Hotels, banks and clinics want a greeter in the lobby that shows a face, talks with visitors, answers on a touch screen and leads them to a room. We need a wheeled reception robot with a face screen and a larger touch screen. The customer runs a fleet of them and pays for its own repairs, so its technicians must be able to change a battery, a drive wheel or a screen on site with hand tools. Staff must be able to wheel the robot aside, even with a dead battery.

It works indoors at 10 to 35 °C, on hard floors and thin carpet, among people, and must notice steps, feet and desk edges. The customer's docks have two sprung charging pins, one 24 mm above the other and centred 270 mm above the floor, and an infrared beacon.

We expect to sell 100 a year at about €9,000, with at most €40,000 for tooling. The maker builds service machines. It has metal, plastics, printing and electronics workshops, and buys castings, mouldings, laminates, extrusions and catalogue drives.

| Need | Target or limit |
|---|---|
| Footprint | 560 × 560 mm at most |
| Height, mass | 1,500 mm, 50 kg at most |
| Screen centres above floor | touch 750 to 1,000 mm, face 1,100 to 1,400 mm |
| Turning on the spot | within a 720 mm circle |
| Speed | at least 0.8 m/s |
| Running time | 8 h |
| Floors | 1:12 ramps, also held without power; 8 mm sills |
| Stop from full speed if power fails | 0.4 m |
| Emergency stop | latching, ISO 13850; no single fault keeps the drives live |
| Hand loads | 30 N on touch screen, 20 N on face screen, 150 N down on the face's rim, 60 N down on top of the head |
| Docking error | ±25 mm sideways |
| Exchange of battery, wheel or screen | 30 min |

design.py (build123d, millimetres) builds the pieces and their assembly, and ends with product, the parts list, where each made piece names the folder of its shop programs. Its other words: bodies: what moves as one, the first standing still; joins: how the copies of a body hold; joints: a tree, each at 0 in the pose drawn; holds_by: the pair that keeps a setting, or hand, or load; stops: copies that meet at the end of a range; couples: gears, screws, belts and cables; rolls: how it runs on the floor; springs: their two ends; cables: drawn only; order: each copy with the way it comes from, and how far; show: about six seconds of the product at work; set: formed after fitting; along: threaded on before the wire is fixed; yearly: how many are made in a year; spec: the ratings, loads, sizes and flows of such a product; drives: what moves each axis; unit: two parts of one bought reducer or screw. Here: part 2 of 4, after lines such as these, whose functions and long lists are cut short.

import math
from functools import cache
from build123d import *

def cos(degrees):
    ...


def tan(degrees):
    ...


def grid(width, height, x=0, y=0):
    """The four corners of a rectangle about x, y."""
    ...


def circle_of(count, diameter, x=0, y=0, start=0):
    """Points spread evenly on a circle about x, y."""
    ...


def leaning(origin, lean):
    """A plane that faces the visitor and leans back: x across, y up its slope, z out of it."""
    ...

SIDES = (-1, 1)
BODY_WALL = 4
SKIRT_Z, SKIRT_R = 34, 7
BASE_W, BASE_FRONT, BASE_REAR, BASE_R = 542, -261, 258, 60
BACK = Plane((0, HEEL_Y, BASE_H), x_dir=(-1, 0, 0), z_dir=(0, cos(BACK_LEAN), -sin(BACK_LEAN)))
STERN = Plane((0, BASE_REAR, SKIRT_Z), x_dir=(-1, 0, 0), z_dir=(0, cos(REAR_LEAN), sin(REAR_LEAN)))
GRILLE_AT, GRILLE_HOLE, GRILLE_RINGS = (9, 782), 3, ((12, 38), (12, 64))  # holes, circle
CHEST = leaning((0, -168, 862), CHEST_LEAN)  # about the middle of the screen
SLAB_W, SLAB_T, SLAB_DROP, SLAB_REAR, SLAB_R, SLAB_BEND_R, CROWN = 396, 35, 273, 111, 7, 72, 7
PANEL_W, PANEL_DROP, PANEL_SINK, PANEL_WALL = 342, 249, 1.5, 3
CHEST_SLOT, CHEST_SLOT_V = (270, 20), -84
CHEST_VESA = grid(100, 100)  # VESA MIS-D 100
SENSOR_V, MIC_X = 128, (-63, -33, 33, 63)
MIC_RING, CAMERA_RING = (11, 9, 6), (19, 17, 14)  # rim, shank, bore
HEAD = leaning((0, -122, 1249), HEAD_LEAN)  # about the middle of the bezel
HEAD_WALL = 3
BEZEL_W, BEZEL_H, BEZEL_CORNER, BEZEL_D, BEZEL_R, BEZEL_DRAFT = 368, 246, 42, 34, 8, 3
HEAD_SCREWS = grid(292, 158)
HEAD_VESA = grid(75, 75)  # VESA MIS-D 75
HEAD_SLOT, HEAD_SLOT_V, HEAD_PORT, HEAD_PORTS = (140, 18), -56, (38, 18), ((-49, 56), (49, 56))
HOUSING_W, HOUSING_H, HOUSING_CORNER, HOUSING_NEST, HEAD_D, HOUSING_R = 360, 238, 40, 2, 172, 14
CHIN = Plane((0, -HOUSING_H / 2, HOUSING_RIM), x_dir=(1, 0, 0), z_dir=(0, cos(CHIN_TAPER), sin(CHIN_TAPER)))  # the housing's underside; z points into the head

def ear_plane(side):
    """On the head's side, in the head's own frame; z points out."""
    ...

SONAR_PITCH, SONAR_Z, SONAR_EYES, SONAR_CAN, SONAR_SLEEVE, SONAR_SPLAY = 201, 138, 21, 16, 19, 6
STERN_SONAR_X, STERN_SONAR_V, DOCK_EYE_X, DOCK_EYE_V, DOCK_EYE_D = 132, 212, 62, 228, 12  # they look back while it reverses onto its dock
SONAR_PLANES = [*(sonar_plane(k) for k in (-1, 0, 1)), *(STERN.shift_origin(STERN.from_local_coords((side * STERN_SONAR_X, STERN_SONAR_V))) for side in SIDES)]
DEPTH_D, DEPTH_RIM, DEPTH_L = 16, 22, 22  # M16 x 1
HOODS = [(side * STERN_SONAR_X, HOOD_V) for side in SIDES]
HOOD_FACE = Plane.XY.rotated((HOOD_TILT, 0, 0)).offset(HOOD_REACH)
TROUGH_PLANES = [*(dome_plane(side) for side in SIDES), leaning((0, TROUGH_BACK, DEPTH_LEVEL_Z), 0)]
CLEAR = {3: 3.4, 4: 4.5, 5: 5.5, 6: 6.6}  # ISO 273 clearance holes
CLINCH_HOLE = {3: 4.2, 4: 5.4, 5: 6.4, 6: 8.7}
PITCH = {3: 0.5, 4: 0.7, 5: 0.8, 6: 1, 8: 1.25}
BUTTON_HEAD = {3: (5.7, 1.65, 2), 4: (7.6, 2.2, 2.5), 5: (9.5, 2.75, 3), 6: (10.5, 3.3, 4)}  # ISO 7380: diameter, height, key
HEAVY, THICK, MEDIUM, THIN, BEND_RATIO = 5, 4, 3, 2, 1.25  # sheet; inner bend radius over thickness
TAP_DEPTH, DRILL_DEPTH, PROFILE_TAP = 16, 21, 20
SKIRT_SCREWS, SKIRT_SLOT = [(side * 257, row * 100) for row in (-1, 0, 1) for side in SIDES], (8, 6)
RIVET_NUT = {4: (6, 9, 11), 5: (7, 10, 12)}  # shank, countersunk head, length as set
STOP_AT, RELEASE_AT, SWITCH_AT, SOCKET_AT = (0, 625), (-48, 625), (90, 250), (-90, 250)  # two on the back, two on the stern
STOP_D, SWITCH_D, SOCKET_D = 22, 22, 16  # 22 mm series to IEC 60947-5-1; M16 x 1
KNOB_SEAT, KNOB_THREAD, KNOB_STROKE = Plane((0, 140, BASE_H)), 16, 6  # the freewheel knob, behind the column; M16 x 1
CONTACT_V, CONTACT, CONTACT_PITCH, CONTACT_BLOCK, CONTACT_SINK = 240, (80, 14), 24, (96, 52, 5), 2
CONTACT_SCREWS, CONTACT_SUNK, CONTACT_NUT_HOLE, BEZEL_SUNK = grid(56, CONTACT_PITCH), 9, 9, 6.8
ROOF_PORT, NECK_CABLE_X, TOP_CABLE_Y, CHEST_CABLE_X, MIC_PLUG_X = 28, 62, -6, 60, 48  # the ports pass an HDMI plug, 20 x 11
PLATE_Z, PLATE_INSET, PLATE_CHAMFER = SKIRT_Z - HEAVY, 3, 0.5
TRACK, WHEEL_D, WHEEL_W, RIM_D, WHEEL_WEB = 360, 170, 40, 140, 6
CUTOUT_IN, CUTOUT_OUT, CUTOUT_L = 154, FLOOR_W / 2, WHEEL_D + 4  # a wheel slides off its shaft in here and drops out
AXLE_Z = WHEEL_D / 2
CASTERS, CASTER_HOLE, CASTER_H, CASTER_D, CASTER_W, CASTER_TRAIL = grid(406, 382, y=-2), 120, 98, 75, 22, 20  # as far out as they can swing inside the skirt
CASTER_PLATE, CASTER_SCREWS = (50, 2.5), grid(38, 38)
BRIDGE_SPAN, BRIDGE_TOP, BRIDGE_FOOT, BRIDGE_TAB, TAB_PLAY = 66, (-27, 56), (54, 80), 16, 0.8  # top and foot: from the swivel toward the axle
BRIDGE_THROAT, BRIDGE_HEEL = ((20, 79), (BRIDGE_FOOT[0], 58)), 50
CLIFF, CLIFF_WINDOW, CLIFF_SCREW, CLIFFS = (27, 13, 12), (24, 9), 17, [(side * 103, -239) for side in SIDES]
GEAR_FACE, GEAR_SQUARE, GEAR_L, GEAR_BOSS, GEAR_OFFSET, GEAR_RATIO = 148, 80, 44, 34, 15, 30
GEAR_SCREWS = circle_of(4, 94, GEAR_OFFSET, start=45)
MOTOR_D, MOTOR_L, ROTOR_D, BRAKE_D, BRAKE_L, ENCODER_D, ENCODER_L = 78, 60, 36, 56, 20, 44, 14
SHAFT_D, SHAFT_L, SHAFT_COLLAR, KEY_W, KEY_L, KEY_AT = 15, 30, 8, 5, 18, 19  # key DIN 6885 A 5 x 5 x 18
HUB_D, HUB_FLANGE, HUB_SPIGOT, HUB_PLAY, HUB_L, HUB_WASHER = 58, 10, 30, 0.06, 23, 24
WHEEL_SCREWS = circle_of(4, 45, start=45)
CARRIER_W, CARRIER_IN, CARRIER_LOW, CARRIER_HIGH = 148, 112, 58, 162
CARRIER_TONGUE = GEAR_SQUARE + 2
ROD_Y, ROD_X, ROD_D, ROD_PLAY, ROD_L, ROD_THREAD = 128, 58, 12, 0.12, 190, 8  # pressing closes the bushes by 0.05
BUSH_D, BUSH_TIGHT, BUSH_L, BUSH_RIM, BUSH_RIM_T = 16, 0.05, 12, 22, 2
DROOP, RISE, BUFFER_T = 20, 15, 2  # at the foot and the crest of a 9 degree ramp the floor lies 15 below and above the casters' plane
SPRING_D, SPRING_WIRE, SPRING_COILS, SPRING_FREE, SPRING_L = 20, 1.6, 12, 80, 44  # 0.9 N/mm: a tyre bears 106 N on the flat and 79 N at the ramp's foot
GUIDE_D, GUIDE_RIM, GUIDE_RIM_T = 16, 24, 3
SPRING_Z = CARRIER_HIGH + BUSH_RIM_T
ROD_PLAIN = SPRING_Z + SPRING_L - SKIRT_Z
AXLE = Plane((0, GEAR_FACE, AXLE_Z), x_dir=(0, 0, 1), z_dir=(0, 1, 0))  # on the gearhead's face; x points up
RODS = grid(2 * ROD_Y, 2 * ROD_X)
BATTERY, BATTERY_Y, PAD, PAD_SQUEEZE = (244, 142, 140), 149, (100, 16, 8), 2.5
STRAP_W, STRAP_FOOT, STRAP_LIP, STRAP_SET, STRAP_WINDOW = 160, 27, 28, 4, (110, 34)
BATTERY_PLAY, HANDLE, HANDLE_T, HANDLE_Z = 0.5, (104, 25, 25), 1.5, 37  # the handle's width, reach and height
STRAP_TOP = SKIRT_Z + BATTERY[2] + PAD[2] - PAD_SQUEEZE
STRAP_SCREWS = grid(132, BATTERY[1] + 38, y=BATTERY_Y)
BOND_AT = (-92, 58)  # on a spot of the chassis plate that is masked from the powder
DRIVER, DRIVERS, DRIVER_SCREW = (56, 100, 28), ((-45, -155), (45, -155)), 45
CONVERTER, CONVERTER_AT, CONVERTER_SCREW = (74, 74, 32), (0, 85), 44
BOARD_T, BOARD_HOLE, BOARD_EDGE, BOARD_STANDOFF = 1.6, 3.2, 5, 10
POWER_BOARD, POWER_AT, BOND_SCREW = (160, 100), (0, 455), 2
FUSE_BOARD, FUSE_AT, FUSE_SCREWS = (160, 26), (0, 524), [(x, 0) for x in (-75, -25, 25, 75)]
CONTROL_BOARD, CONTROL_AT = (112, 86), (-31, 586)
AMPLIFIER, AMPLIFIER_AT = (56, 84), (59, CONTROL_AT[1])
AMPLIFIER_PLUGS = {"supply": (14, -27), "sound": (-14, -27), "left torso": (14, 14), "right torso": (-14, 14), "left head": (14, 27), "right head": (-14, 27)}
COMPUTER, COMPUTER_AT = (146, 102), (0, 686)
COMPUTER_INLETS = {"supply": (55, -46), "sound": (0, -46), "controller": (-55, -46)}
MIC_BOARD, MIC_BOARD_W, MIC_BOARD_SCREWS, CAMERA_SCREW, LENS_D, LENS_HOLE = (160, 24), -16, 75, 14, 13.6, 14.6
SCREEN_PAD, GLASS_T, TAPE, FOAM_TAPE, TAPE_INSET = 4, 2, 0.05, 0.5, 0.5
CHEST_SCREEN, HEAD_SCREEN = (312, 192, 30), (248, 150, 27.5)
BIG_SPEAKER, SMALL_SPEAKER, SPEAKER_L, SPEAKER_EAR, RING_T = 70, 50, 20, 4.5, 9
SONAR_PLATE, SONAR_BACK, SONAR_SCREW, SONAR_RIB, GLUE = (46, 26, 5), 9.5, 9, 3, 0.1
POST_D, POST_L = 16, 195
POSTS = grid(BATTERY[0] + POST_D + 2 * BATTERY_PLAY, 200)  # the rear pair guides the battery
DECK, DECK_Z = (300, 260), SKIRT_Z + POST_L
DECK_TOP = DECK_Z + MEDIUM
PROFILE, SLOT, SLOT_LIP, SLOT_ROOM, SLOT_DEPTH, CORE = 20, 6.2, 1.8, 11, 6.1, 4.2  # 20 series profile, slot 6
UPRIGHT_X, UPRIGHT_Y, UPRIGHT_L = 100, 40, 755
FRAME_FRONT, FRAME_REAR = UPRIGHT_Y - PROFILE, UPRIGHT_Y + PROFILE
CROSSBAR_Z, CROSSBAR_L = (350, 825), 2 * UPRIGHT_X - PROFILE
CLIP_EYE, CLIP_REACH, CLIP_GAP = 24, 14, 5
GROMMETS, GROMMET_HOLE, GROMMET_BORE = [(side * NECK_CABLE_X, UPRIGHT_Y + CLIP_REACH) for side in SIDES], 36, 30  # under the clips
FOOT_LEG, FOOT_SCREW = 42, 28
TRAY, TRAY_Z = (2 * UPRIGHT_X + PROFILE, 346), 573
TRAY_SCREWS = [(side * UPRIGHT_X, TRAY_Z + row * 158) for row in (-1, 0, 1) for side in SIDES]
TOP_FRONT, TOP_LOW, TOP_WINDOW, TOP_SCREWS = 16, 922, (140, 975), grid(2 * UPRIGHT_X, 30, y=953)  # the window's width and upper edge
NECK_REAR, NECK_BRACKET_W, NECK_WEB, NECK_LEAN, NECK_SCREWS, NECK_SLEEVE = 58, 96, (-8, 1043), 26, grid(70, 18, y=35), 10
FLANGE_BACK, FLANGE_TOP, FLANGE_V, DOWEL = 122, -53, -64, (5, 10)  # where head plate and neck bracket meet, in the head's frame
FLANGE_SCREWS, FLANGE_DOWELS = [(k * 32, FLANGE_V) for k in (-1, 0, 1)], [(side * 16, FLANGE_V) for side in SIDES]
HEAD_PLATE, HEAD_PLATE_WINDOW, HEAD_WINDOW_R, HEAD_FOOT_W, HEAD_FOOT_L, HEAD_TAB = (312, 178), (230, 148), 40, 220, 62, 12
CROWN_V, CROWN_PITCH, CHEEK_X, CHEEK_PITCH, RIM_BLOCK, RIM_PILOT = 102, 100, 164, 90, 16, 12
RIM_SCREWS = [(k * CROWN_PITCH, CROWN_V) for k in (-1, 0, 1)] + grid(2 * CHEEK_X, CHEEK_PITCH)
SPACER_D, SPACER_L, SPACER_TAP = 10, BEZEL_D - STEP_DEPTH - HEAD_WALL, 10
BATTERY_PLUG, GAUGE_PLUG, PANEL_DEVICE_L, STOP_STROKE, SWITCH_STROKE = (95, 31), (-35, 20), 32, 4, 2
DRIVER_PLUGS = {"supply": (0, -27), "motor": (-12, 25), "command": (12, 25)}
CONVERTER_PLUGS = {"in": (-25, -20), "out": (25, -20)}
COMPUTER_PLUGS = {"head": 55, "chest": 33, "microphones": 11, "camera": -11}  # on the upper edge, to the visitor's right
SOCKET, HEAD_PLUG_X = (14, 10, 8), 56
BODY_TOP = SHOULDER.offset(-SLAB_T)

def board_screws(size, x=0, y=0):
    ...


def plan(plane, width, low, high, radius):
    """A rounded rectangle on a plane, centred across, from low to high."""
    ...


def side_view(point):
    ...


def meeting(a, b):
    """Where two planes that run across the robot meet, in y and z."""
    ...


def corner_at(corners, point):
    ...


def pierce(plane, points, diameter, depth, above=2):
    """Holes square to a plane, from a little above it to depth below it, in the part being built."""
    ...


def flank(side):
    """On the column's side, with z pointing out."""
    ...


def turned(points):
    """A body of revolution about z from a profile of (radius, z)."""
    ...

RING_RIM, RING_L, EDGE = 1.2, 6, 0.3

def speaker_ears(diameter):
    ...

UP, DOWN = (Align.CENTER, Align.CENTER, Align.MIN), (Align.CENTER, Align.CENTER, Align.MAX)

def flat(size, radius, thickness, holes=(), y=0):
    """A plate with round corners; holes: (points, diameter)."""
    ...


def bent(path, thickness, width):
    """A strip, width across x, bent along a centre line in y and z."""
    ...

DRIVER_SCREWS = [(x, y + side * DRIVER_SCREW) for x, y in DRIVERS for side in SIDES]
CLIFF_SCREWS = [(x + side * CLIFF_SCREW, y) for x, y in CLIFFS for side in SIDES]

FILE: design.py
CONVERTER_SCREWS = [(CONVERTER_AT[0] + side * CONVERTER_SCREW, CONVERTER_AT[1]) for side in SIDES]
UPRIGHT_SCREWS = grid(2 * UPRIGHT_X, PROFILE, y=UPRIGHT_Y)
FOOT_SCREWS = [(side * UPRIGHT_X, FRAME_REAR + FOOT_SCREW) for side in SIDES]
TRAY_STANDOFFS = [point for size, at in ((COMPUTER, COMPUTER_AT), (AMPLIFIER, AMPLIFIER_AT), (CONTROL_BOARD, CONTROL_AT)) for point in board_screws(size, *at)]
POWER_SCREWS = board_screws(POWER_BOARD) + [(0, side * (POWER_BOARD[1] / 2 - BOARD_EDGE)) for side in SIDES]
TRAY_STANDOFFS += [(at[0] + x, at[1] + z) for at, screws in ((POWER_AT, POWER_SCREWS), (FUSE_AT, FUSE_SCREWS)) for x, z in screws]
BRIDGES = [Pos(x, y) * Rot(0, 0, math.copysign(90, -y)) for x, y in CASTERS]  # x points to the axle
TAB_X = sum(BRIDGE_FOOT) / 2


def chassis_blank():
    """The chassis plate before its edges are broken."""
    size = (BASE_W - 2 * PLATE_INSET, BASE_REAR - BASE_FRONT - 2 * PLATE_INSET)
    holes = [(CASTERS, CASTER_HOLE), (RODS + POSTS, CLEAR[6]), ([*STRAP_SCREWS, *DRIVER_SCREWS, BOND_AT], 4), (CLIFF_SCREWS, 3)]
    with BuildPart() as plate:
        add(flat(size, BASE_R - PLATE_INSET, HEAVY, holes, (BASE_REAR + BASE_FRONT) / 2))
        with BuildSketch():
            with GridLocations(CUTOUT_IN + CUTOUT_OUT, 0, 2, 1):
                RectangleRounded(CUTOUT_OUT - CUTOUT_IN, CUTOUT_L, 8)
            with Locations(*[bridge * Pos(TAB_X, side * BRIDGE_SPAN / 2) for bridge in BRIDGES for side in SIDES]):
                Rectangle(BRIDGE_TAB + TAB_PLAY, THICK + TAB_PLAY)
            with Locations(*SKIRT_SCREWS):
                SlotOverall(*SKIRT_SLOT)
            with Locations(*CLIFFS):
                RectangleRounded(*CLIFF_WINDOW, 1)
            with GridLocations(70, 16, 2, 5):  # air inlet under the motors
                SlotOverall(56, 6)
        extrude(amount=HEAVY, mode=Mode.SUBTRACT)
    return plate.part


def chassis_openings(face):
    """All but the screw holes: the openings for wheels, casters, air, cliff sensors and the bridges' tabs."""
    return [wire for wire in face.inner_wires() if wire.bounding_box().diagonal > BRIDGE_TAB]


def make_chassis_plate():
    """Hands meet rim and openings, so these are chamfered on both faces, which also leads the bridges' tabs in."""
    with BuildPart() as plate:
        add(chassis_blank())
        loops = [wire for face in plate.faces().filter_by(Plane.XY) for wire in (face.outer_wire(), *chassis_openings(face))]
        chamfer([edge for wire in loops for edge in wire.edges()], PLATE_CHAMFER)
    return plate.part


BRIDGE_PATH = [(-BRIDGE_SPAN / 2, PLATE_Z + 1), (-BRIDGE_SPAN / 2, CASTER_H + THICK / 2), (BRIDGE_SPAN / 2, CASTER_H + THICK / 2), (BRIDGE_SPAN / 2, PLATE_Z + 1)]


def make_caster_bridge():
    """A channel that stands on the plate beside the caster's swing and reaches out over it."""
    (nose, back), (toe, heel), top, bend = BRIDGE_TOP, BRIDGE_FOOT, CASTER_H + THICK + 1, CASTER_H - BEND_RATIO * THICK
    with BuildPart() as bridge:
        add(bent(BRIDGE_PATH, THICK, 2 * heel))
        with BuildSketch(Plane.XZ) as cheek:
            Polygon((nose, top), (nose, BRIDGE_THROAT[0][1]), *BRIDGE_THROAT, (toe, SKIRT_Z), (heel, SKIRT_Z), (heel, BRIDGE_HEEL), (back, bend), (back, top), align=None)
            fillet([corner_at(cheek.vertices(), corner) for corner in BRIDGE_THROAT], 15)
            with Locations((TAB_X, SKIRT_Z)):
                Rectangle(BRIDGE_TAB, 2 * HEAVY)
        extrude(amount=BRIDGE_SPAN, both=True, mode=Mode.INTERSECT)
        pierce(Plane.XY.offset(CASTER_H + THICK), CASTER_SCREWS, 5, THICK)
    return bridge.part


CARRIER_PATH = [(CARRIER_IN, CARRIER_HIGH - THICK / 2), (GEAR_FACE + THICK / 2, CARRIER_HIGH - THICK / 2), (GEAR_FACE + THICK / 2, CARRIER_LOW + THICK / 2), (CARRIER_IN, CARRIER_LOW + THICK / 2)]


def make_motor_carrier():
    """Its lower flange is two ears beside the gearhead; between them the web runs on as a tongue for the lower screws."""
    web, relief = Plane.XZ.offset(-GEAR_FACE - THICK), CARRIER_LOW + (BEND_RATIO + 1.5) * THICK
    with BuildPart() as carrier:
        add(bent(CARRIER_PATH, THICK, CARRIER_W))
        with BuildSketch(web):
            Rectangle(CARRIER_TONGUE + 2 * THICK, relief, align=(Align.CENTER, Align.MIN))
            with Locations((0, relief)), GridLocations(CARRIER_TONGUE + THICK, 0, 2, 1):
                Circle(THICK / 2)
        extrude(amount=GEAR_FACE + THICK - CARRIER_IN, mode=Mode.SUBTRACT)
        with BuildSketch(web):
            with Locations((0, AXLE_Z + GEAR_OFFSET)):
                RectangleRounded(CARRIER_TONGUE, CARRIER_TONGUE, 7)
        extrude(amount=THICK)
        pierce(AXLE.offset(THICK), [(0, 0)], GEAR_BOSS + 0.4, THICK)
        pierce(AXLE.offset(THICK), GEAR_SCREWS, CLEAR[5], THICK)
        pierce(Plane.XY.offset(CARRIER_HIGH), [(side * ROD_X, ROD_Y) for side in SIDES], BUSH_D, CARRIER_HIGH)
    return carrier.part


def blind_thread(size, z, way):
    """The profile of a tapped hole from the face at z, from the drill's point outward."""
    core = (size - PITCH[size]) / 2
    return [(r, z + way * depth) for r, depth in ((0, DRILL_DEPTH + core * tan(31)), (core, DRILL_DEPTH), (core, TAP_DEPTH), (size / 2, TAP_DEPTH), (size / 2, 0))]


CHAMFER, RELIEF, RELIEF_D = 0.5, 3, 6.2


def make_guide_rod():
    r, thread = (ROD_D - ROD_PLAY) / 2, ROD_THREAD / 2
    return turned([*blind_thread(6, 0, 1), (r, 0), (r, ROD_PLAIN - CHAMFER), (r - CHAMFER, ROD_PLAIN), (RELIEF_D / 2, ROD_PLAIN), (RELIEF_D / 2, ROD_PLAIN + RELIEF),
                   (thread, ROD_PLAIN + RELIEF), (thread, ROD_L - 1), (thread - 1, ROD_L), (0, ROD_L)])


def make_bush():
    """The rim's outer face is at z = 0."""
    r = (BUSH_D + BUSH_TIGHT) / 2
    return turned([(ROD_D / 2, 0), (BUSH_RIM / 2, 0), (BUSH_RIM / 2, BUSH_RIM_T), (r, BUSH_RIM_T), (r, BUSH_L - CHAMFER), (r - CHAMFER, BUSH_L), (ROD_D / 2 + CHAMFER, BUSH_L), (ROD_D / 2, BUSH_L - CHAMFER)])


GUIDE_L, GUIDE_BORE, GUIDE_HOLE = GUIDE_RIM_T + SPRING_L - RISE, ROD_D + 0.2, ROD_THREAD + 0.4


def make_spring_guide():
    """Clamped on the rod's shoulder. It seats the spring's upper end, and its tip ends the carrier's travel upward."""
    return turned([(GUIDE_HOLE / 2, GUIDE_RIM_T), (GUIDE_HOLE / 2, 0), (GUIDE_RIM / 2, 0), (GUIDE_RIM / 2, GUIDE_RIM_T), (GUIDE_D / 2, GUIDE_RIM_T),
                   (GUIDE_D / 2, GUIDE_L - CHAMFER), (GUIDE_D / 2 - CHAMFER, GUIDE_L), (GUIDE_BORE / 2, GUIDE_L), (GUIDE_BORE / 2, GUIDE_RIM_T)])


def ring(outside, bore, height):
    with BuildPart() as part:
        Cylinder(outside / 2, height, align=UP)
        Cylinder(bore / 2, height, align=UP, mode=Mode.SUBTRACT)
    return part.part


def make_spring():
    return ring(SPRING_D, SPRING_D - 2 * SPRING_WIRE, SPRING_L)


def make_buffer():
    return ring(BUSH_RIM + 2, ROD_D, BUFFER_T)


KEYWAY_TO = SHAFT_D / 2 + 2.3  # DIN 6885


def make_hub():
    spigot = (HUB_SPIGOT - HUB_PLAY) / 2
    with BuildPart() as hub:
        add(turned([(SHAFT_D / 2, CHAMFER), (SHAFT_D / 2 + CHAMFER, 0), (HUB_D / 2 - CHAMFER, 0), (HUB_D / 2, CHAMFER), (HUB_D / 2, HUB_FLANGE - CHAMFER), (HUB_D / 2 - CHAMFER, HUB_FLANGE),
                    (spigot, HUB_FLANGE), (spigot, HUB_L - 1), (spigot - 1, HUB_L), (SHAFT_D / 2, HUB_L)]))
        Box(KEYWAY_TO, KEY_W, HUB_L, align=(Align.MIN, Align.CENTER, Align.MIN), mode=Mode.SUBTRACT)
        pierce(Plane.XY.offset(HUB_FLANGE), WHEEL_SCREWS, 5, HUB_FLANGE)
    return hub.part


def make_hub_washer():
    return ring(HUB_WASHER, CLEAR[5], MEDIUM)


STRAP_LEG, STRAP_HIGH = BATTERY[1] / 2 + 0.5 + MEDIUM / 2, STRAP_TOP - SKIRT_Z + MEDIUM / 2
STRAP_PATH = [(-STRAP_LEG - STRAP_FOOT, MEDIUM / 2), (-STRAP_LEG, MEDIUM / 2), (-STRAP_LEG, STRAP_HIGH), (STRAP_LIP - STRAP_LEG, STRAP_HIGH)]


def make_battery_bracket():
    """One of a pair, set against the battery in its slots. Only the rear one, which comes off, has a foam pad under its lip; the battery's handle stands in its window."""
    with BuildPart() as bracket:
        add(bent(STRAP_PATH, MEDIUM, STRAP_W))
        with BuildSketch():
            with Locations(*[(x, y - BATTERY_Y) for x, y in STRAP_SCREWS[:2]]):
                SlotCenterToCenter(STRAP_SET, CLEAR[4], rotation=90)
        extrude(amount=MEDIUM, mode=Mode.SUBTRACT)
        with BuildSketch(Plane.XZ.offset(STRAP_LEG)):
            with Locations((0, HANDLE_Z)):
                RectangleRounded(*STRAP_WINDOW, 4)
        extrude(amount=MEDIUM, both=True, mode=Mode.SUBTRACT)
    return bracket.part


def make_battery_pad():
    return flat(PAD[:2], 5, PAD[2])


def make_post():
    r = POST_D / 2
    return turned([*blind_thread(6, 0, 1), (r - CHAMFER, 0), (r, CHAMFER), (r, POST_L - CHAMFER), (r - CHAMFER, POST_L), *reversed(blind_thread(6, POST_L, -1))])


def make_deck():
    return flat(DECK, 20, MEDIUM, [(POSTS, CLEAR[6]), (UPRIGHT_SCREWS, CLEAR[5]), (GROMMETS, GROMMET_HOLE), (FOOT_SCREWS, CLINCH_HOLE[5]), (CONVERTER_SCREWS, CLINCH_HOLE[4])])


def slot_shape(play=0):
    """Half widths and depths of a profile's slot."""
    return [(SLOT / 2 - play, 0), (SLOT / 2 - play, SLOT_LIP), (SLOT_ROOM / 2 - play, SLOT_LIP), (SLOT_ROOM / 2 - play, 3.4), (SLOT_ROOM / 2 - play - (SLOT_DEPTH - 3.4), SLOT_DEPTH)]


def cores(cells):
    return [(0, (k - (cells - 1) / 2) * PROFILE) for k in range(cells)]


def profile_section(cells):
    """20 x 20 or 20 x 40."""
    half = [(width, PROFILE / 2 - depth) for width, depth in slot_shape()]
    with BuildSketch() as section:
        RectangleRounded(PROFILE, cells * PROFILE, 1.5)
        for core in cores(cells):
            with Locations(core):
                Circle(CORE / 2, mode=Mode.SUBTRACT)
                for angle in (0, 90, 180, 270):
                    if angle % 180 or core[1] * cos(angle) >= 0:
                        Polygon(*reversed(half), *[(-x, y) for x, y in half], align=None, rotation=angle, mode=Mode.SUBTRACT)
        if cells > 1:
            Polygon((8, -2.8), (8, 2.8), (6, 2.8), (2.8, 6), (-2.8, 6), (-6, 2.8), (-8, 2.8), (-8, -2.8), (-6, -2.8), (-2.8, -6), (2.8, -6), (6, -2.8), align=None, mode=Mode.SUBTRACT)
    return section.sketch


def make_upright():
    with BuildPart() as upright:
        extrude(profile_section(2), UPRIGHT_L, dir=(0, 0, 1))
        pierce(Plane.XY.offset(PROFILE_TAP), cores(2), 5, PROFILE_TAP, above=0)
        pierce(Plane.YZ.offset(PROFILE / 2), [(-PROFILE / 2, z - DECK_TOP) for z in CROSSBAR_Z], CLEAR[5], PROFILE)
    return upright.part


def make_crossbar():
    with BuildPart() as bar:
        extrude(profile_section(1), CROSSBAR_L, dir=(0, 0, 1))
        for z in (PROFILE_TAP, CROSSBAR_L):
            pierce(Plane.XY.offset(z), cores(1), 5, PROFILE_TAP, above=0)
    return bar.part


FOOT_PATH = [(MEDIUM / 2, FOOT_LEG), (MEDIUM / 2, MEDIUM / 2), (FOOT_LEG, MEDIUM / 2)]


def make_foot_bracket():
    with BuildPart() as bracket:
        add(bent(FOOT_PATH, MEDIUM, PROFILE))
        pierce(Plane.XY.offset(MEDIUM), [(0, FOOT_SCREW)], CLEAR[5], MEDIUM)
        pierce(Plane.XZ, [(0, FOOT_SCREW)], CLEAR[5], MEDIUM)
    return bracket.part


def make_tray():
    return flat(TRAY, 6, MEDIUM, [(TRAY_SCREWS, CLEAR[5]), (TRAY_STANDOFFS, CLINCH_HOLE[3]), ([COMPUTER_AT, POWER_AT, CONTROL_AT], 60)], TRAY_Z)


TOP_MIDDLE, TOP_WEB_Y = BODY_TOP.offset(-BODY_WALL - THICK / 2), FRAME_REAR + THICK / 2
TOP_PATH = [meeting(Plane.ZX.offset(TOP_FRONT), TOP_MIDDLE), meeting(Plane.ZX.offset(TOP_WEB_Y), TOP_MIDDLE), (TOP_WEB_Y, TOP_LOW)]


def make_top_plate():
    """Carries neck and head on the two uprights. It slides 12 up or nearly 9 down in their slots, to meet the roof of the body as moulded, and is clamped there."""
    web = Plane.XZ.offset(-FRAME_REAR)
    with BuildPart() as plate:
        add(bent(TOP_PATH, THICK, TRAY[0]))
        extrude(plan(web, TOP_WINDOW[0], TOP_LOW - PROFILE, TOP_WINDOW[1], 8), -THICK, mode=Mode.SUBTRACT)
        pierce(web, TOP_SCREWS, CLEAR[5], THICK)
        pierce(BODY_TOP.offset(-BODY_WALL), NECK_SCREWS, CLINCH_HOLE[6], THICK)
    return plate.part


FLANGE = HEAD.offset(-FLANGE_BACK)
NECK_FOOT_MIDDLE, NECK_WEB_MIDDLE, NECK_HEAD_MIDDLE = BODY_TOP.offset(THICK / 2), leaning((0, *NECK_WEB), -NECK_LEAN), FLANGE.offset(-THICK / 2)
NECK_PATH = [meeting(Plane.ZX.offset(NECK_REAR), NECK_FOOT_MIDDLE), meeting(NECK_FOOT_MIDDLE, NECK_WEB_MIDDLE), meeting(NECK_WEB_MIDDLE, NECK_HEAD_MIDDLE), side_view(NECK_HEAD_MIDDLE.from_local_coords((0, FLANGE_TOP, 0)))]


def make_neck_bracket():
    """Its upper flange stands inside the head and faces the screen's opening, through which the screws are driven."""
    with BuildPart() as bracket:
        add(bent(NECK_PATH, THICK, NECK_BRACKET_W))
        pierce(BODY_TOP.offset(THICK), NECK_SCREWS, CLEAR[6], THICK)
        pierce(FLANGE, FLANGE_SCREWS, CLINCH_HOLE[6], THICK)
        pierce(FLANGE, FLANGE_DOWELS, DOWEL[0], THICK)
    return bracket.part


HEAD_PLATE_MIDDLE, HEAD_FOOT_MIDDLE, HEAD_FLANGE_MIDDLE = Plane.XY.offset(-BEZEL_D - MEDIUM / 2), CHIN.offset(HEAD_WALL + MEDIUM / 2), Plane.XY.offset(MEDIUM / 2 - FLANGE_BACK)
HEAD_PATH = [(HEAD_PLATE[1] / 2, HEAD_PLATE_MIDDLE.origin.Z), meeting(HEAD_PLATE_MIDDLE, HEAD_FOOT_MIDDLE), meeting(HEAD_FOOT_MIDDLE, HEAD_FLANGE_MIDDLE), (FLANGE_TOP, HEAD_FLANGE_MIDDLE.origin.Z)]


def make_head_plate():
    """In the head's frame: a window frame behind the screen, with tabs for the housing, on a foot whose flange is dowelled and bolted to the neck bracket."""
    back, flange = Plane.XY.offset(-BEZEL_D), HEAD_FLANGE_MIDDLE.offset(MEDIUM / 2)
    with BuildPart() as plate:
        add(bent(HEAD_PATH, MEDIUM, HEAD_FOOT_W))
        with BuildSketch(CHIN):  # the leads pass on both sides of the flange
            with Locations((0, HEAD_FOOT_L)), GridLocations(NECK_BRACKET_W + HEAD_FOOT_W, 0, 2, 1):
                RectangleRounded(HEAD_FOOT_W, HEAD_D, 6, align=(Align.CENTER, Align.MIN))
        extrude(amount=HEAD_D / 2, mode=Mode.SUBTRACT)
        with BuildSketch(back):
            RectangleRounded(*HEAD_PLATE, 6)
            for x, v in RIM_SCREWS:
                SlotCenterPoint((x, v - HEAD_TAB) if v == CROWN_V else (x - math.copysign(HEAD_TAB, x), v), (x, v), HEAD_TAB)
        extrude(amount=-MEDIUM)
        with BuildSketch(back):
            RectangleRounded(*HEAD_PLATE_WINDOW, HEAD_WINDOW_R)
        extrude(amount=-MEDIUM, mode=Mode.SUBTRACT)
        pierce(back, HEAD_SCREWS + RIM_SCREWS, CLEAR[3], MEDIUM)
        pierce(flange, FLANGE_SCREWS, CLEAR[6], MEDIUM)
        pierce(flange, FLANGE_DOWELS, DOWEL[0] + 0.2, MEDIUM)
    return plate.part


def make_head_spacer():
    core = (3 - PITCH[3]) / 2
    half = [(core, SPACER_TAP), (1.5, SPACER_TAP), (1.5, 0), (SPACER_D / 2 - EDGE, 0), (SPACER_D / 2, EDGE)]
    return turned([*half, *[(r, SPACER_L - z) for r, z in reversed(half)]])


def make_power_board():
    return flat(POWER_BOARD, 3, BOARD_T, [(POWER_SCREWS, BOARD_HOLE)])


def make_fuse_board():
    return flat(FUSE_BOARD, 3, BOARD_T, [(FUSE_SCREWS, BOARD_HOLE)])


def make_controller_board():
    return flat(CONTROL_BOARD, 3, BOARD_T, [(board_screws(CONTROL_BOARD), BOARD_HOLE)])


MIC_SCREWS, CAMERA_SCREWS = ([(side * x, 0) for side in SIDES] for x in (MIC_BOARD_SCREWS, CAMERA_SCREW))


def make_microphone_board():
    return flat(MIC_BOARD, 3, BOARD_T, [(MIC_SCREWS + CAMERA_SCREWS, BOARD_HOLE), ([(0, 0)], LENS_HOLE)])


# ---------------------------------------------------------------- Bought parts


def block(size, x=0, y=0, z=0, radius=0, mode=Mode.ADD):
    """A block that stands at x, y, z, in the part being built."""
    with Locations((x, y, z)):
        add(flat(size[:2], radius or 0.5, size[2]), mode=mode)

def barrel(diameter, low, high, x=0, y=0, mode=Mode.ADD):
    """A cylinder from low to high, in the part being built."""
    with Locations((x, y, low)):
        Cylinder(diameter / 2, high - low, align=UP, mode=mode)


def hexagon(across_flats, low, high, mode=Mode.ADD):
    with BuildSketch(Plane.XY.offset(low), mode=Mode.PRIVATE) as outline:
        RegularPolygon(across_flats / 2, 6, major_radius=False)
    extrude(outline.sketch, high - low, mode=mode)


@cache
def make_button_screw(size, length):
    """ISO 7380."""
    head, height, key = BUTTON_HEAD[size]
    with BuildPart() as screw:
        with BuildSketch(Plane.XZ):
            with BuildLine():
                Polyline((0.7 * key, height), (0, height), (0, -length), (size / 2, -length), (size / 2, 0), (head / 2, 0), (head / 2, 0.15 * height))
                RadiusArc((head / 2, 0.15 * height), (0.7 * key, height), -0.6 * head)
            make_face()
        revolve(axis=Axis.Z)
        hexagon(key, 0.4 * height, height, Mode.SUBTRACT)
    return screw.part


@cache
def make_cap_screw(length):
    """ISO 4762 M5."""
    with BuildPart() as screw:
        barrel(5, -length, 0)
        barrel(8.5, 0, 5)
        hexagon(4, 2.3, 5, Mode.SUBTRACT)
    return screw.part


@cache
def make_sunk_screw(size, length):
    """ISO 10642."""
    with BuildPart() as screw:
        add(turned([(0, 0), (0, -length), (size / 2, -length), (size / 2, -0.62 * size), (1.12 * size, 0)]))
        hexagon(0.65 * size, -0.44 * size, 0, Mode.SUBTRACT)
    return screw.part


@cache
def make_tapping_screw(size, length):
    return turned([(0, -length), (0.1 * size, -length), (size / 2, 0.8 * size - length), (size / 2, 0), (0.95 * size, 0), (0.95 * size, 0.45 * size), (0.6 * size, 0.83 * size), (0, 0.83 * size)])


@cache
def make_nut(size, across_flats, height, collar=0):
    with BuildPart() as nut:
        hexagon(across_flats, 0, height)
        if collar:
            barrel(across_flats - 1, height, height + collar)
        barrel(size, 0, height + collar, mode=Mode.SUBTRACT)
    return nut.part


@cache
def make_clinch_nut(size):
    body, height = {4: (7.9, 2), 5: (8.7, 2), 6: (11, 4)}[size]
    return turned([(size / 2, -0.9), (CLINCH_HOLE[size] / 2, -0.9), (CLINCH_HOLE[size] / 2, 0), (body / 2, 0), (body / 2, height), (size / 2, height)])


@cache
def make_rivet_nut(size):
    """As set: the countersunk head is flush at z = 0, and the shank has bulged behind the wall."""
    shank, head, length = RIVET_NUT[size]
    r, bulge, bore = shank / 2, -BODY_WALL - 1.5, size / 2 + 0.3
    return turned([(bore, 0), (head / 2, 0), (r, r - head / 2), (r, -BODY_WALL), (head / 2, -BODY_WALL), (head / 2, bulge), (r, bulge), (r, -length), (size / 2, -length), (size / 2, bulge), (bore, bulge)])


def make_dowel():
    with BuildPart() as pin:
        barrel(DOWEL[0], 0, DOWEL[1])
        chamfer(pin.edges().filter_by(GeomType.CIRCLE), CHAMFER)
    return pin.part


WASHER_T, THIN_NUT_T, LUG_T, LUG_REACH, LUG_L = 0.8, 2, 0.8, 9, 11


def make_ring_lug():
    """Its barrel is bent up, and the lead leaves along z."""
    with BuildPart() as lug:
        with BuildSketch():
            Circle(4)
            SlotCenterPoint((-LUG_REACH / 2, 0), (-LUG_REACH, 0), 5)
            Circle(4.3 / 2, mode=Mode.SUBTRACT)
        extrude(amount=LUG_T)
        barrel(4.6, LUG_T, LUG_L, -LUG_REACH)
    return lug.part


@cache
def make_standoff(length):
    return ring(CLINCH_HOLE[3], 3, length)


SLOT_NUT_T = 5.1


def make_slot_nut():
    """For slot 6, tapped M5; z = 0 is the profile's face."""
    half = [(width, depth) for width, depth in slot_shape(0.2)[:-1]]
    half = [(half[0][0], 0.3), *half[1:], (half[-1][0] - (SLOT_NUT_T - half[-1][1]), SLOT_NUT_T)]
    with BuildPart() as nut:
        with BuildSketch(Plane.XZ):
            Polygon(*half, *[(-x, z) for x, z in reversed(half)], align=None)
        extrude(amount=6, both=True)
        barrel(5, 0, SLOT_NUT_T, mode=Mode.SUBTRACT)
    return nut.part


def make_cable_clip():
    """Grips in a slot 6 that runs along x; z = 0 is the profile's face. The leads are pressed in through the gap in its eye."""
    half = [(width, depth) for width, depth in slot_shape(0.1)[:-1]]
    with BuildPart() as clip:
        with BuildSketch(Plane.YZ):
            Polygon(*half, *[(-y, z) for y, z in reversed(half)], align=None)
        extrude(amount=4, both=True)
        Box(8, 10, CLIP_REACH - CLIP_EYE / 2, align=DOWN)
        with BuildSketch(Plane.XZ):
            with Locations((0, -CLIP_REACH)):
                Circle(CLIP_EYE / 2 + 1.4)
                Circle(CLIP_EYE / 2, mode=Mode.SUBTRACT)
                Rectangle(CLIP_GAP, CLIP_EYE, align=(Align.CENTER, Align.MAX), mode=Mode.SUBTRACT)
        extrude(amount=4, both=True)
    return clip.part


def make_grommet():
    bore, hole, lip = GROMMET_BORE / 2, GROMMET_HOLE / 2, GROMMET_HOLE / 2 + 1.5
    return turned([(bore, -2), (lip, -2), (lip, 0), (hole, 0), (hole, MEDIUM), (lip, MEDIUM), (lip, MEDIUM + 2), (bore, MEDIUM + 2)])


OUTPUT_BEARING, OUTPUT_BEARINGS = (32, SHAFT_D, 9), (-11, -33)  # 6002-2Z
ROTOR_BEARING, ROTOR_BEARINGS = (22, 8, 7), (-GEAR_L - 10, -GEAR_L - MOTOR_L + 1)  # 608-2Z
MOTOR_BACK, MOTOR_FLANGE, GEAR_TAP, SHAFT_TAP = -GEAR_L - MOTOR_L, 8, 12, 16
MOTOR_PILOT, PINION, PINION_FLAT = 64, (14.6, 8), 3.5
BRAKE_BACK, BRAKE_DISC, DISC_Z = MOTOR_BACK - BRAKE_L, (44, 4), MOTOR_BACK - 7
MOTOR_PLUG, BRAKE_PLUG = (GEAR_OFFSET + MOTOR_D / 2 + 8, 0, MOTOR_BACK + 24), (GEAR_OFFSET + BRAKE_D / 2 + 6, 0, BRAKE_BACK + 7)
ENCODER_PLUG = (GEAR_OFFSET + ENCODER_D / 2 + 6, 0, BRAKE_BACK - ENCODER_L / 2)
LEVER_Y, LEVER_Z, LEVER_L, LEVER_BAR, LEVER_PIN, LEVER_PLAY = -33, MOTOR_BACK - 5, 24, 6, 3, 0.1  # the brake's hand release
LEVER_SWING = round(math.degrees(KNOB_STROKE / LEVER_L))
LEVER_PIVOT = Plane((GEAR_OFFSET, LEVER_Y, LEVER_Z), x_dir=(0, -1, 0), z_dir=(1, 0, 0))
LEVER_TIP, SHEATH_SEAT = ((GEAR_OFFSET, LEVER_Y - LEVER_L, z) for z in (LEVER_Z - LEVER_BAR / 2, BRAKE_BACK))
SHEATH_D = 5


def make_gearhead():
    with BuildPart() as case:
        block((GEAR_SQUARE, GEAR_SQUARE, GEAR_L), GEAR_OFFSET, z=-GEAR_L, radius=7)
        barrel(GEAR_BOSS, 0, THICK - 1)
        chamfer(case.edges().sort_by(Axis.Z)[-1], CHAMFER)
        barrel(22, -GEAR_L, THICK, mode=Mode.SUBTRACT)
        barrel(43, -23, -12, mode=Mode.SUBTRACT)
        barrel(MOTOR_PILOT, -GEAR_L, -34, GEAR_OFFSET, mode=Mode.SUBTRACT)
        for z in OUTPUT_BEARINGS:
            barrel(OUTPUT_BEARING[0], z, z + OUTPUT_BEARING[2], mode=Mode.SUBTRACT)
        for z in (0, GEAR_TAP - GEAR_L):
            pierce(Plane.XY.offset(z), GEAR_SCREWS, 5, GEAR_TAP, above=0)
    return case.part


def key_form(height):
    """Sunk 3 into the shaft."""
    with BuildPart() as key:
        with BuildSketch(Plane.YZ.offset(SHAFT_D / 2 - 3)):
            with Locations((0, KEY_AT)):
                SlotOverall(KEY_L, KEY_W, rotation=90)
        extrude(amount=height)
    return key.part


def make_key():
    return key_form(KEY_W)


def make_output_shaft():
    with BuildPart() as shaft:
        barrel(SHAFT_D - 0.02, -39, SHAFT_L)
        chamfer(shaft.edges().sort_by(Axis.Z)[-1], CHAMFER)
        barrel(20, -1.9, SHAFT_COLLAR)
        barrel(40, -22, -13)
        add(key_form(KEY_W), mode=Mode.SUBTRACT)
        pierce(Plane.XY.offset(SHAFT_L), [(0, 0)], 5, SHAFT_TAP)
    return shaft.part


def make_motor_stator():
    with BuildPart() as stator:
        block((GEAR_SQUARE, GEAR_SQUARE, MOTOR_FLANGE), GEAR_OFFSET, z=-GEAR_L - MOTOR_FLANGE, radius=7)
        pierce(Plane.XY.offset(-GEAR_L), GEAR_SCREWS, CLEAR[5], MOTOR_FLANGE)
        barrel(MOTOR_PILOT - 0.06, -GEAR_L, 1.5 - GEAR_L, GEAR_OFFSET)
        barrel(MOTOR_D, MOTOR_BACK, -GEAR_L, GEAR_OFFSET)
        block((12, 16, 16), MOTOR_PLUG[0] - 6, z=MOTOR_PLUG[2] - 8)
        barrel(12, MOTOR_BACK, 2 - GEAR_L, GEAR_OFFSET, mode=Mode.SUBTRACT)
        barrel(ROTOR_D + 1, MOTOR_BACK + 10, -GEAR_L - 12, GEAR_OFFSET, mode=Mode.SUBTRACT)
        for z in ROTOR_BEARINGS:
            barrel(ROTOR_BEARING[0], z, z + ROTOR_BEARING[2], GEAR_OFFSET, mode=Mode.SUBTRACT)
    return stator.part


PINION_Z, PINION_PLAY, ROTOR_SHAFT = 2 - GEAR_L, 0.04, ROTOR_BEARING[1] - 0.02


def make_motor_rotor():
    """The shaft's end has a flat for the pinion."""
    with BuildPart() as rotor:
        barrel(ROTOR_SHAFT, BRAKE_BACK - 10, PINION_Z + PINION[1] - 1, GEAR_OFFSET)
        barrel(ROTOR_D, MOTOR_BACK + 11, -GEAR_L - 13, GEAR_OFFSET)
        with Locations((GEAR_OFFSET + PINION_FLAT, 0, PINION_Z)):
            Box(*PINION, PINION[1], align=(Align.MIN, Align.CENTER, Align.MIN), mode=Mode.SUBTRACT)
    return rotor.part


def make_pinion():
    """The gearbox's first wheel, a slip fit on the motor's shaft."""
    with BuildPart() as pinion:
        barrel(PINION[0], PINION_Z, PINION_Z + PINION[1] - 1, GEAR_OFFSET)
        with BuildSketch(Plane.XY.offset(PINION_Z)):
            with Locations((GEAR_OFFSET, 0)):
                Circle((ROTOR_SHAFT + PINION_PLAY) / 2)
            split(bisect_by=Plane.YZ.offset(GEAR_OFFSET + PINION_FLAT + PINION_PLAY / 2), keep=Keep.BOTTOM)
        extrude(amount=PINION[1], mode=Mode.SUBTRACT)
    return pinion.part


def make_motor_brake():
    """Springs clamp the disc, and the coil or the lever frees it; an arm seats the sheath of the lever's cable."""
    with BuildPart() as brake:
        block((2 * LEVER_BAR, 14, 9), GEAR_OFFSET, LEVER_Y + 2, MOTOR_BACK - 9.5)
        with Locations(LEVER_PIVOT):
            Box(LEVER_L, LEVER_L, LEVER_BAR + 2 * LEVER_PLAY, mode=Mode.SUBTRACT)
            Cylinder(LEVER_PIN / 2, 2 * LEVER_BAR)
        block((2 * LEVER_BAR, LEVER_L + 16, MEDIUM), GEAR_OFFSET, LEVER_Y - LEVER_L / 2, BRAKE_BACK, radius=2)
        barrel(SHEATH_D + 0.2, BRAKE_BACK, BRAKE_BACK + MEDIUM, *SHEATH_SEAT[:2], mode=Mode.SUBTRACT)
        barrel(BRAKE_D, BRAKE_BACK, MOTOR_BACK, GEAR_OFFSET)
        block((8, 12, 8), BRAKE_PLUG[0] - 4, z=BRAKE_PLUG[2] - 4)
        barrel(ROTOR_BEARING[1] + 2, BRAKE_BACK, MOTOR_BACK, GEAR_OFFSET, mode=Mode.SUBTRACT)
        barrel(BRAKE_DISC[0] + 2, DISC_Z - 0.1, DISC_Z + BRAKE_DISC[1] + 0.1, GEAR_OFFSET, mode=Mode.SUBTRACT)
    return brake.part


def make_brake_lever():
    with BuildPart() as lever:
        with BuildSketch(LEVER_PIVOT):
            SlotCenterPoint((LEVER_L / 2 + 1, 0), (0, 0), LEVER_BAR)
            Circle((LEVER_PIN + LEVER_PLAY) / 2, mode=Mode.SUBTRACT)
        extrude(amount=LEVER_BAR / 2, both=True)
    return lever.part


def make_encoder():
    with BuildPart() as encoder:
        barrel(ENCODER_D, BRAKE_BACK - ENCODER_L, BRAKE_BACK, GEAR_OFFSET)
        block((8, 12, 8), ENCODER_PLUG[0] - 4, z=ENCODER_PLUG[2] - 4)
        barrel(ROTOR_BEARING[1] + 1, BRAKE_BACK - 11, BRAKE_BACK, GEAR_OFFSET, mode=Mode.SUBTRACT)
    return encoder.part


WHEEL_MIDDLE, WEB_Z = TRACK / 2 - GEAR_FACE, SHAFT_COLLAR + HUB_FLANGE


def make_wheel():
    with BuildPart() as wheel:
        barrel(RIM_D, WHEEL_MIDDLE - WHEEL_W / 2 + 2, WHEEL_MIDDLE + WHEEL_W / 2 - 2)
        barrel(RIM_D - 10, 0, WHEEL_MIDDLE + WHEEL_W, mode=Mode.SUBTRACT)
        barrel(RIM_D - 10, WEB_Z, WEB_Z + WHEEL_WEB)
        for points, diameter in (([(0, 0)], HUB_SPIGOT), (WHEEL_SCREWS, CLEAR[5]), (circle_of(8, 94), 24)):
            pierce(Plane.XY.offset(WEB_Z + WHEEL_WEB), points, diameter, WHEEL_WEB)
    return wheel.part


def make_tyre():
    with BuildPart() as tyre:
        barrel(WHEEL_D, WHEEL_MIDDLE - WHEEL_W / 2, WHEEL_MIDDLE + WHEEL_W / 2)
        fillet(tyre.edges().filter_by(GeomType.CIRCLE), 8)
        barrel(RIM_D, 0, WHEEL_MIDDLE + WHEEL_W, mode=Mode.SUBTRACT)
    return tyre.part


CASTER_RACE, FORK_Z = 36, CASTER_H - 11
CASTER_AXLE = Plane((0, CASTER_TRAIL, CASTER_D / 2), x_dir=(0, 1, 0), z_dir=(1, 0, 0))


def make_caster_plate():
    side, thickness = CASTER_PLATE
    with BuildPart() as plate:
        block((side, side, thickness), z=CASTER_H - thickness, radius=5)
        barrel(CASTER_RACE, FORK_Z + 4, CASTER_H - thickness)
        barrel(8, FORK_Z - 0.1, FORK_Z + 4)
        barrel(14, FORK_Z - 2, FORK_Z - 0.1)
        pierce(Plane.XY.offset(CASTER_H), CASTER_SCREWS, CLEAR[5], thickness)
    return plate.part


def make_caster_fork():
    with BuildPart() as fork:
        with BuildSketch(Plane.YZ):
            Polygon((-11, FORK_Z + 1), (CASTER_TRAIL - 5, CASTER_D / 2 - 5), (CASTER_TRAIL + 7, CASTER_D / 2), (11, FORK_Z + 1), align=None)
            with Locations((CASTER_TRAIL, CASTER_D / 2)):
                Circle(7.5)
        extrude(amount=CASTER_W / 2 + 3, both=True)
        Box(CASTER_W + 1, 4 * CASTER_D, FORK_Z + 1, align=UP, mode=Mode.SUBTRACT)
        barrel(CASTER_RACE, FORK_Z, FORK_Z + 4)
        barrel(8.1, FORK_Z, FORK_Z + 4, mode=Mode.SUBTRACT)
        with Locations(CASTER_AXLE):
            Cylinder(3, CASTER_W + 6)
    return fork.part


def make_caster_wheel():
    with BuildPart() as wheel:
        Cylinder(CASTER_D / 2, CASTER_W)
        fillet(wheel.edges().filter_by(GeomType.CIRCLE), 4)
        Cylinder(3.03, CASTER_W, mode=Mode.SUBTRACT)
    return wheel.part


def make_battery():
    """A loop of webbing on its rear face is its handle."""
    width, reach, height = HANDLE
    with BuildPart() as battery:
        block(BATTERY, radius=5)
        block((20, 14, SOCKET[2]), *BATTERY_PLUG, BATTERY[2])
        block(SOCKET, *GAUGE_PLUG, BATTERY[2])
        block((26, 14, SOCKET[2]), -BATTERY_PLUG[0], BATTERY_PLUG[1], BATTERY[2], radius=3)  # the fuse's cap
        with BuildSketch(Plane.XY.offset(HANDLE_Z - height / 2)):
            with Locations((0, BATTERY[1] / 2)):
                RectangleRounded(width, 2 * reach, 15)
                RectangleRounded(width - 2 * HANDLE_T, 2 * (reach - HANDLE_T), 15 - HANDLE_T, mode=Mode.SUBTRACT)
        extrude(amount=height)
    return battery.part


def make_cliff_sensor():
    """It looks down through the chassis plate, ahead of the casters."""
    with BuildPart() as sensor:
        add(flat((2 * CLIFF_SCREW + 8, 8), 3, THIN, [([(side * CLIFF_SCREW, 0) for side in SIDES], CLEAR[3])]))
        block(CLIFF, radius=1)
        block((CLIFF_WINDOW[0] - 1, CLIFF_WINDOW[1] - 1, THICK), z=-THICK, radius=1)
    return sensor.part


def make_motor_driver():
    with BuildPart() as driver:
        add(flat(DRIVER[:2], 3, 3, [([(0, side * DRIVER_SCREW) for side in SIDES], CLEAR[4])]))
        block((DRIVER[0], DRIVER[1] - 24, DRIVER[2] - 3), z=3, radius=3)
        for at in DRIVER_PLUGS.values():
            block((16, 12, 4), *at, DRIVER[2])
    return driver.part


def make_converter():
    with BuildPart() as converter:
        add(flat((2 * CONVERTER_SCREW + 12, 24), 5, 3, [([(side * CONVERTER_SCREW, 0) for side in SIDES], CLEAR[4])]))
        block((*CONVERTER[:2], CONVERTER[2] - 8), radius=4)
        with GridLocations(8, 0, 9, 1):
            block((2, 40, 8), y=14, z=CONVERTER[2] - 8)
        for at in CONVERTER_PLUGS.values():
            block(SOCKET, *at, CONVERTER[2] - SOCKET[2])
    return converter.part


def make_computer():
    edge = COMPUTER[1] / 2 - SOCKET[1] / 2
    with BuildPart() as computer:
        add(flat(COMPUTER, 3, BOARD_T, [(board_screws(COMPUTER), BOARD_HOLE)]))
        block((70, 56, 5), z=BOARD_T)
        with GridLocations(7, 0, 10, 1):
            block((2, 56, 11), z=BOARD_T + 5)
        for x, y in [(-x, edge) for x in COMPUTER_PLUGS.values()] + list(COMPUTER_INLETS.values()):
            block(SOCKET, x, y, BOARD_T)
    return computer.part


def make_amplifier():
    with BuildPart() as amplifier:
        add(flat(AMPLIFIER, 3, BOARD_T, [(board_screws(AMPLIFIER), BOARD_HOLE)]))
        block((24, 22, 12), y=-6, z=BOARD_T)
        for x, y in grid(38, 12, y=-6):
            barrel(10, BOARD_T, 14, x, y)
        for at in AMPLIFIER_PLUGS.values():
            block(SOCKET, *at, BOARD_T)
    return amplifier.part


SCREEN_TAP = 10


def screen_case(size, vesa, plug_x, plug_v):
    """Stands on its mounting pad at z = 0."""
    with BuildPart() as case:
        block((*size[:2], size[2] - SCREEN_PAD - GLASS_T), z=SCREEN_PAD, radius=8)
        block((2 * vesa[-1][0] + 14, 2 * vesa[-1][1] + 14, SCREEN_PAD), radius=5)
        for side in SIDES:
            block((*SOCKET[:2], SCREEN_PAD + 1), side * plug_x, plug_v, -1)
        pierce(Plane.XY.offset(SCREEN_TAP), vesa, 4, SCREEN_TAP, above=0)
    return case.part


def screen_glass(size):
    with BuildPart() as glass:
        block((*size[:2], GLASS_T), z=size[2] - GLASS_T, radius=8)
    return glass.part


def make_chest_screen():
    return screen_case(CHEST_SCREEN, CHEST_VESA, CHEST_CABLE_X, CHEST_SLOT_V)


def make_head_screen():
    return screen_case(HEAD_SCREEN, HEAD_VESA, HEAD_PLUG_X, HEAD_SLOT_V)


CAMERA, SPEAKER_FLANGE = (36, 20, 7), 1.5


def make_camera():
    with BuildPart() as camera:
        block(CAMERA, z=-CAMERA[2], radius=2)
        block((10, 6, 4), z=-CAMERA[2] - 4)
        barrel(LENS_D, 0, BOARD_T - MIC_BOARD_W - PANEL_SINK + CHAMFER)
        fillet(camera.edges().sort_by(Axis.Z)[-1], 2)
        pierce(Plane.XY, CAMERA_SCREWS, BOARD_HOLE, CAMERA[2])
    return camera.part


def make_port_mesh():
    with BuildPart() as mesh:
        barrel(MIC_RING[2] - 0.05, -1.5, 0.5)
    return mesh.part


def make_sonar():
    back = -SONAR_BACK - SONAR_PLATE[2]
    with BuildPart() as sonar:
        block((*SONAR_PLATE[:2], BOARD_T), z=back - BOARD_T, radius=2)
        block((10, 6, 6), z=back - BOARD_T - 6)
        for side in SIDES:
            barrel(SONAR_CAN, back, -1, side * SONAR_EYES / 2)
            barrel(SONAR_CAN - 3, -3, -1, side * SONAR_EYES / 2, mode=Mode.SUBTRACT)
        pierce(Plane.XY.offset(back), [(0, side * SONAR_SCREW) for side in SIDES], 2.4, BOARD_T)
    return sonar.part


def speaker(diameter):
    """Its flange lies on z = 0, and the magnet points to +z."""
    r = diameter / 2
    with BuildPart() as unit:
        add(turned([(r - 3, 0), (r + 1.5, 0), (r + 1.5, SPEAKER_FLANGE), (r - 1, SPEAKER_FLANGE), (r / 2, 11), (r / 2, SPEAKER_L), (0, SPEAKER_L), (0, 6), (r / 3, 9)]))
        for x, y in speaker_ears(diameter):
            block((8, 10, SPEAKER_FLANGE), x, y - math.copysign(1, y), radius=3)
        pierce(Plane.XY.offset(SPEAKER_FLANGE), speaker_ears(diameter), BOARD_HOLE, SPEAKER_FLANGE, above=0)
    return unit.part


PANEL_THREAD = 16


def panel_device(diameter, rim):
    """A round switch or socket for a hole of its diameter; the panel's face is at z = 0."""
    with BuildPart() as device:
        barrel(diameter + 6, 0, rim)
        barrel(diameter, -PANEL_THREAD, 0)
        barrel(diameter - 1.5, -PANEL_DEVICE_L, -PANEL_THREAD)
    return device.part


def make_stop_button():
    with BuildPart() as button:
        add(panel_device(STOP_D, 6))
        barrel(12.2, -2, 6, mode=Mode.SUBTRACT)
        barrel(14.4, -10, -2, mode=Mode.SUBTRACT)
    return button.part


def make_stop_mushroom():
    with BuildPart() as mushroom:
        barrel(40, 6 + STOP_STROKE, 22)
        fillet(mushroom.edges().sort_by(Axis.Z)[-1], 8)
        barrel(12, -2, 6 + STOP_STROKE)
        barrel(14, -4, -2)
    return mushroom.part


def make_main_switch():
    with BuildPart() as switch:
        add(panel_device(SWITCH_D, 3))
        barrel(16.2, 0, 3, mode=Mode.SUBTRACT)
        barrel(18.4, -2 - SWITCH_STROKE, 0, mode=Mode.SUBTRACT)
    return switch.part


def make_switch_button():
    with BuildPart() as button:
        barrel(16, 0, 3)
        barrel(18, -2, 0)
    return button.part


def make_dock_eye():
    """Receives the dock's infrared beacon; the two together give its bearing."""
    with BuildPart() as eye:
        add(panel_device(DOCK_EYE_D, 3))
        barrel(DOCK_EYE_D - 3, 1, 3, mode=Mode.SUBTRACT)
    return eye.part


def make_depth_sensor():
    with BuildPart() as sensor:
        barrel(DEPTH_RIM, 0, 4)
        barrel(DEPTH_D, -PANEL_THREAD, 0)
        barrel(DEPTH_D - 1.5, -DEPTH_L, -PANEL_THREAD)
        block((12, 8, 1), z=3.5, radius=1, mode=Mode.SUBTRACT)
    return sensor.part


def make_freewheel_guide():
    """Both sheaths end at its foot."""
    with BuildPart() as guide:
        add(panel_device(KNOB_THREAD, 4))
        barrel(8.2, -PANEL_DEVICE_L, 4, mode=Mode.SUBTRACT)
        barrel(10.4, -4 - KNOB_STROKE, 0, mode=Mode.SUBTRACT)
    return guide.part


def make_freewheel_knob():
    """Both cables hook into its stem. Pulled up, it latches and holds the brakes open."""
    with BuildPart() as knob:
        barrel(32, 18, 26)
        fillet(knob.edges().filter_by(GeomType.CIRCLE), 3)
        barrel(8, -PANEL_DEVICE_L, 18)
        barrel(10, -4 - KNOB_STROKE, -KNOB_STROKE)
    return knob.part


def make_charge_socket():
    """The charger's plug bridges the third pole to minus."""
    with BuildPart() as socket:
        add(panel_device(SOCKET_D, 6))
        barrel(SOCKET_D - 3, -4, 6, mode=Mode.SUBTRACT)
        for pole in circle_of(3, 7, start=90):
            barrel(2.5, -4, 3, *pole)
    return socket.part


# ---------------------------------------------------------------- Places

FLIP = Rot(180, 0, 0)
UNITS = [Rot(0, 0, -90 * side) for side in SIDES]  # the drive units: -x, +x
AXLES = [unit * AXLE.location for unit in UNITS]
STRAPS = [Pos(0, BATTERY_Y, SKIRT_Z) * Rot(0, 0, angle) for angle in (0, 180)]
SONARS = [plane.location for plane in SONAR_PLANES]
STERN_HOODS = [STERN.location * Pos(*hood) for hood in HOODS]
DEPTH_SENSORS = [plane.location for plane in TROUGH_PLANES] + [hood * HOOD_FACE.location for hood in STERN_HOODS]
KNOB = KNOB_SEAT.location
EARS = [HEAD.location * ear_plane(side).location for side in SIDES]
TORSO_RINGS = [flank(side).location * Pos(side * GRILLE_AT[0], GRILLE_AT[1], -BODY_WALL) * FLIP for side in SIDES]
HEAD_RINGS = [ear * Pos(0, 0, -HEAD_WALL) * FLIP for ear in EARS]
CONTACTS = STERN.location * Pos(0, CONTACT_V, 0)
STOP, RELEASE, SWITCH, CHARGER = BACK.location * Pos(*STOP_AT), BACK.location * Pos(*RELEASE_AT), STERN.location * Pos(*SWITCH_AT), STERN.location * Pos(*SOCKET_AT)
MICS = CHEST.location * Pos(0, SENSOR_V, MIC_BOARD_W - BOARD_T)
PORTS = CHEST.location * Pos(0, SENSOR_V, -PANEL_SINK)
CHEST_FLOOR, HEAD_FLOOR = CHEST.location * Pos(0, 0, PANEL_WALL - SLAB_T), HEAD.location * Pos(0, 0, HEAD_WALL - BEZEL_D)
RIM = HEAD.location * Pos(0, 0, -BEZEL_D - MEDIUM)
WORLD, FRAME_FACE = Location(), Plane((0, FRAME_FRONT, 0), x_dir=(-1, 0, 0), z_dir=(0, 1, 0)).location
CLIPS = [(side * NECK_CABLE_X, z) for z in CROSSBAR_Z for side in SIDES]
CROSSBAR_ENDS = [Pos(side * (UPRIGHT_X + PROFILE / 2), FRAME_FRONT + PROFILE / 2, z) * Rot(0, 90 * side, 0) for side in SIDES for z in CROSSBAR_Z]
FOOT_NUTS = [(side * UPRIGHT_X, DECK_TOP + FOOT_SCREW) for side in SIDES]
NUT_Z = SPRING_Z + SPRING_L + GUIDE_RIM_T
TERMINALS, LUG_Z = CONTACT_SCREWS[::2], -BODY_WALL - WASHER_T - THIN_NUT_T  # each lug lies between two nuts, so that no plastic carries the contact's pressure


def at(places, points, z=0, flip=False):
    """Places at the points of one frame or of several; flipped, a part points the other way along z."""
    return [place * Pos(x, y, z) * (FLIP if flip else WORLD) for place in (places if isinstance(places, list) else [places]) for x, y in points]


def fitted(places, part):
    return [place * part for place in places]


ONE = [(0, 0)]

if __name__ == "__main__":
    assembly = Compound(children=[
        Pos(0, 0, PLATE_Z) * make_chassis_plate(),  # Chassis plate-1
        *fitted(BRIDGES, make_caster_bridge()),  # Caster bridge
        *fitted(at(WORLD, CASTERS), make_caster_plate()),  # Caster plate
        *fitted(at(WORLD, CASTERS), make_caster_fork()),  # Caster fork
        *fitted([place * CASTER_AXLE.location for place in at(WORLD, CASTERS)], make_caster_wheel()),  # Caster wheel
        *fitted(at(at(WORLD, CASTERS), CASTER_SCREWS, CASTER_H - CASTER_PLATE[1], True), make_button_screw(5, 8)),  # Caster screw
        *fitted(at(WORLD, RODS, SKIRT_Z), make_guide_rod()),  # Guide rod
        *fitted(at(WORLD, RODS + POSTS, PLATE_Z, True), make_button_screw(6, 16)),  # Floor screw
        *fitted(at(WORLD, RODS, SKIRT_Z), make_buffer()),  # Buffer
        *fitted(at(WORLD, RODS, SPRING_Z), make_spring()),  # Spring
        *fitted(at(WORLD, RODS, NUT_Z, True), make_spring_guide()),  # Spring guide
        *fitted(at(WORLD, RODS, NUT_Z), ring(16, 8.4, 1.6)),  # Rod washer
        *fitted(at(WORLD, RODS, NUT_Z + 1.6), make_nut(8, 13, 6.8, 2.4)),  # Locknut
        *fitted(UNITS, make_motor_carrier()),  # Motor carrier
        *fitted(at(WORLD, RODS, CARRIER_LOW - BUSH_RIM_T) + at(WORLD, RODS, SPRING_Z, True), make_bush()),  # Bush
        *fitted(AXLES, make_gearhead()),  # Gearhead
        *fitted(AXLES, make_output_shaft()),  # Output shaft
        *fitted([axle * Pos(0, 0, z) for axle in AXLES for z in OUTPUT_BEARINGS], ring(*OUTPUT_BEARING)),  # Output bearing
        *fitted(AXLES, make_motor_stator()),  # Motor stator
        *fitted(AXLES, make_motor_rotor()),  # Motor rotor
        *fitted(AXLES, make_pinion()),  # Pinion
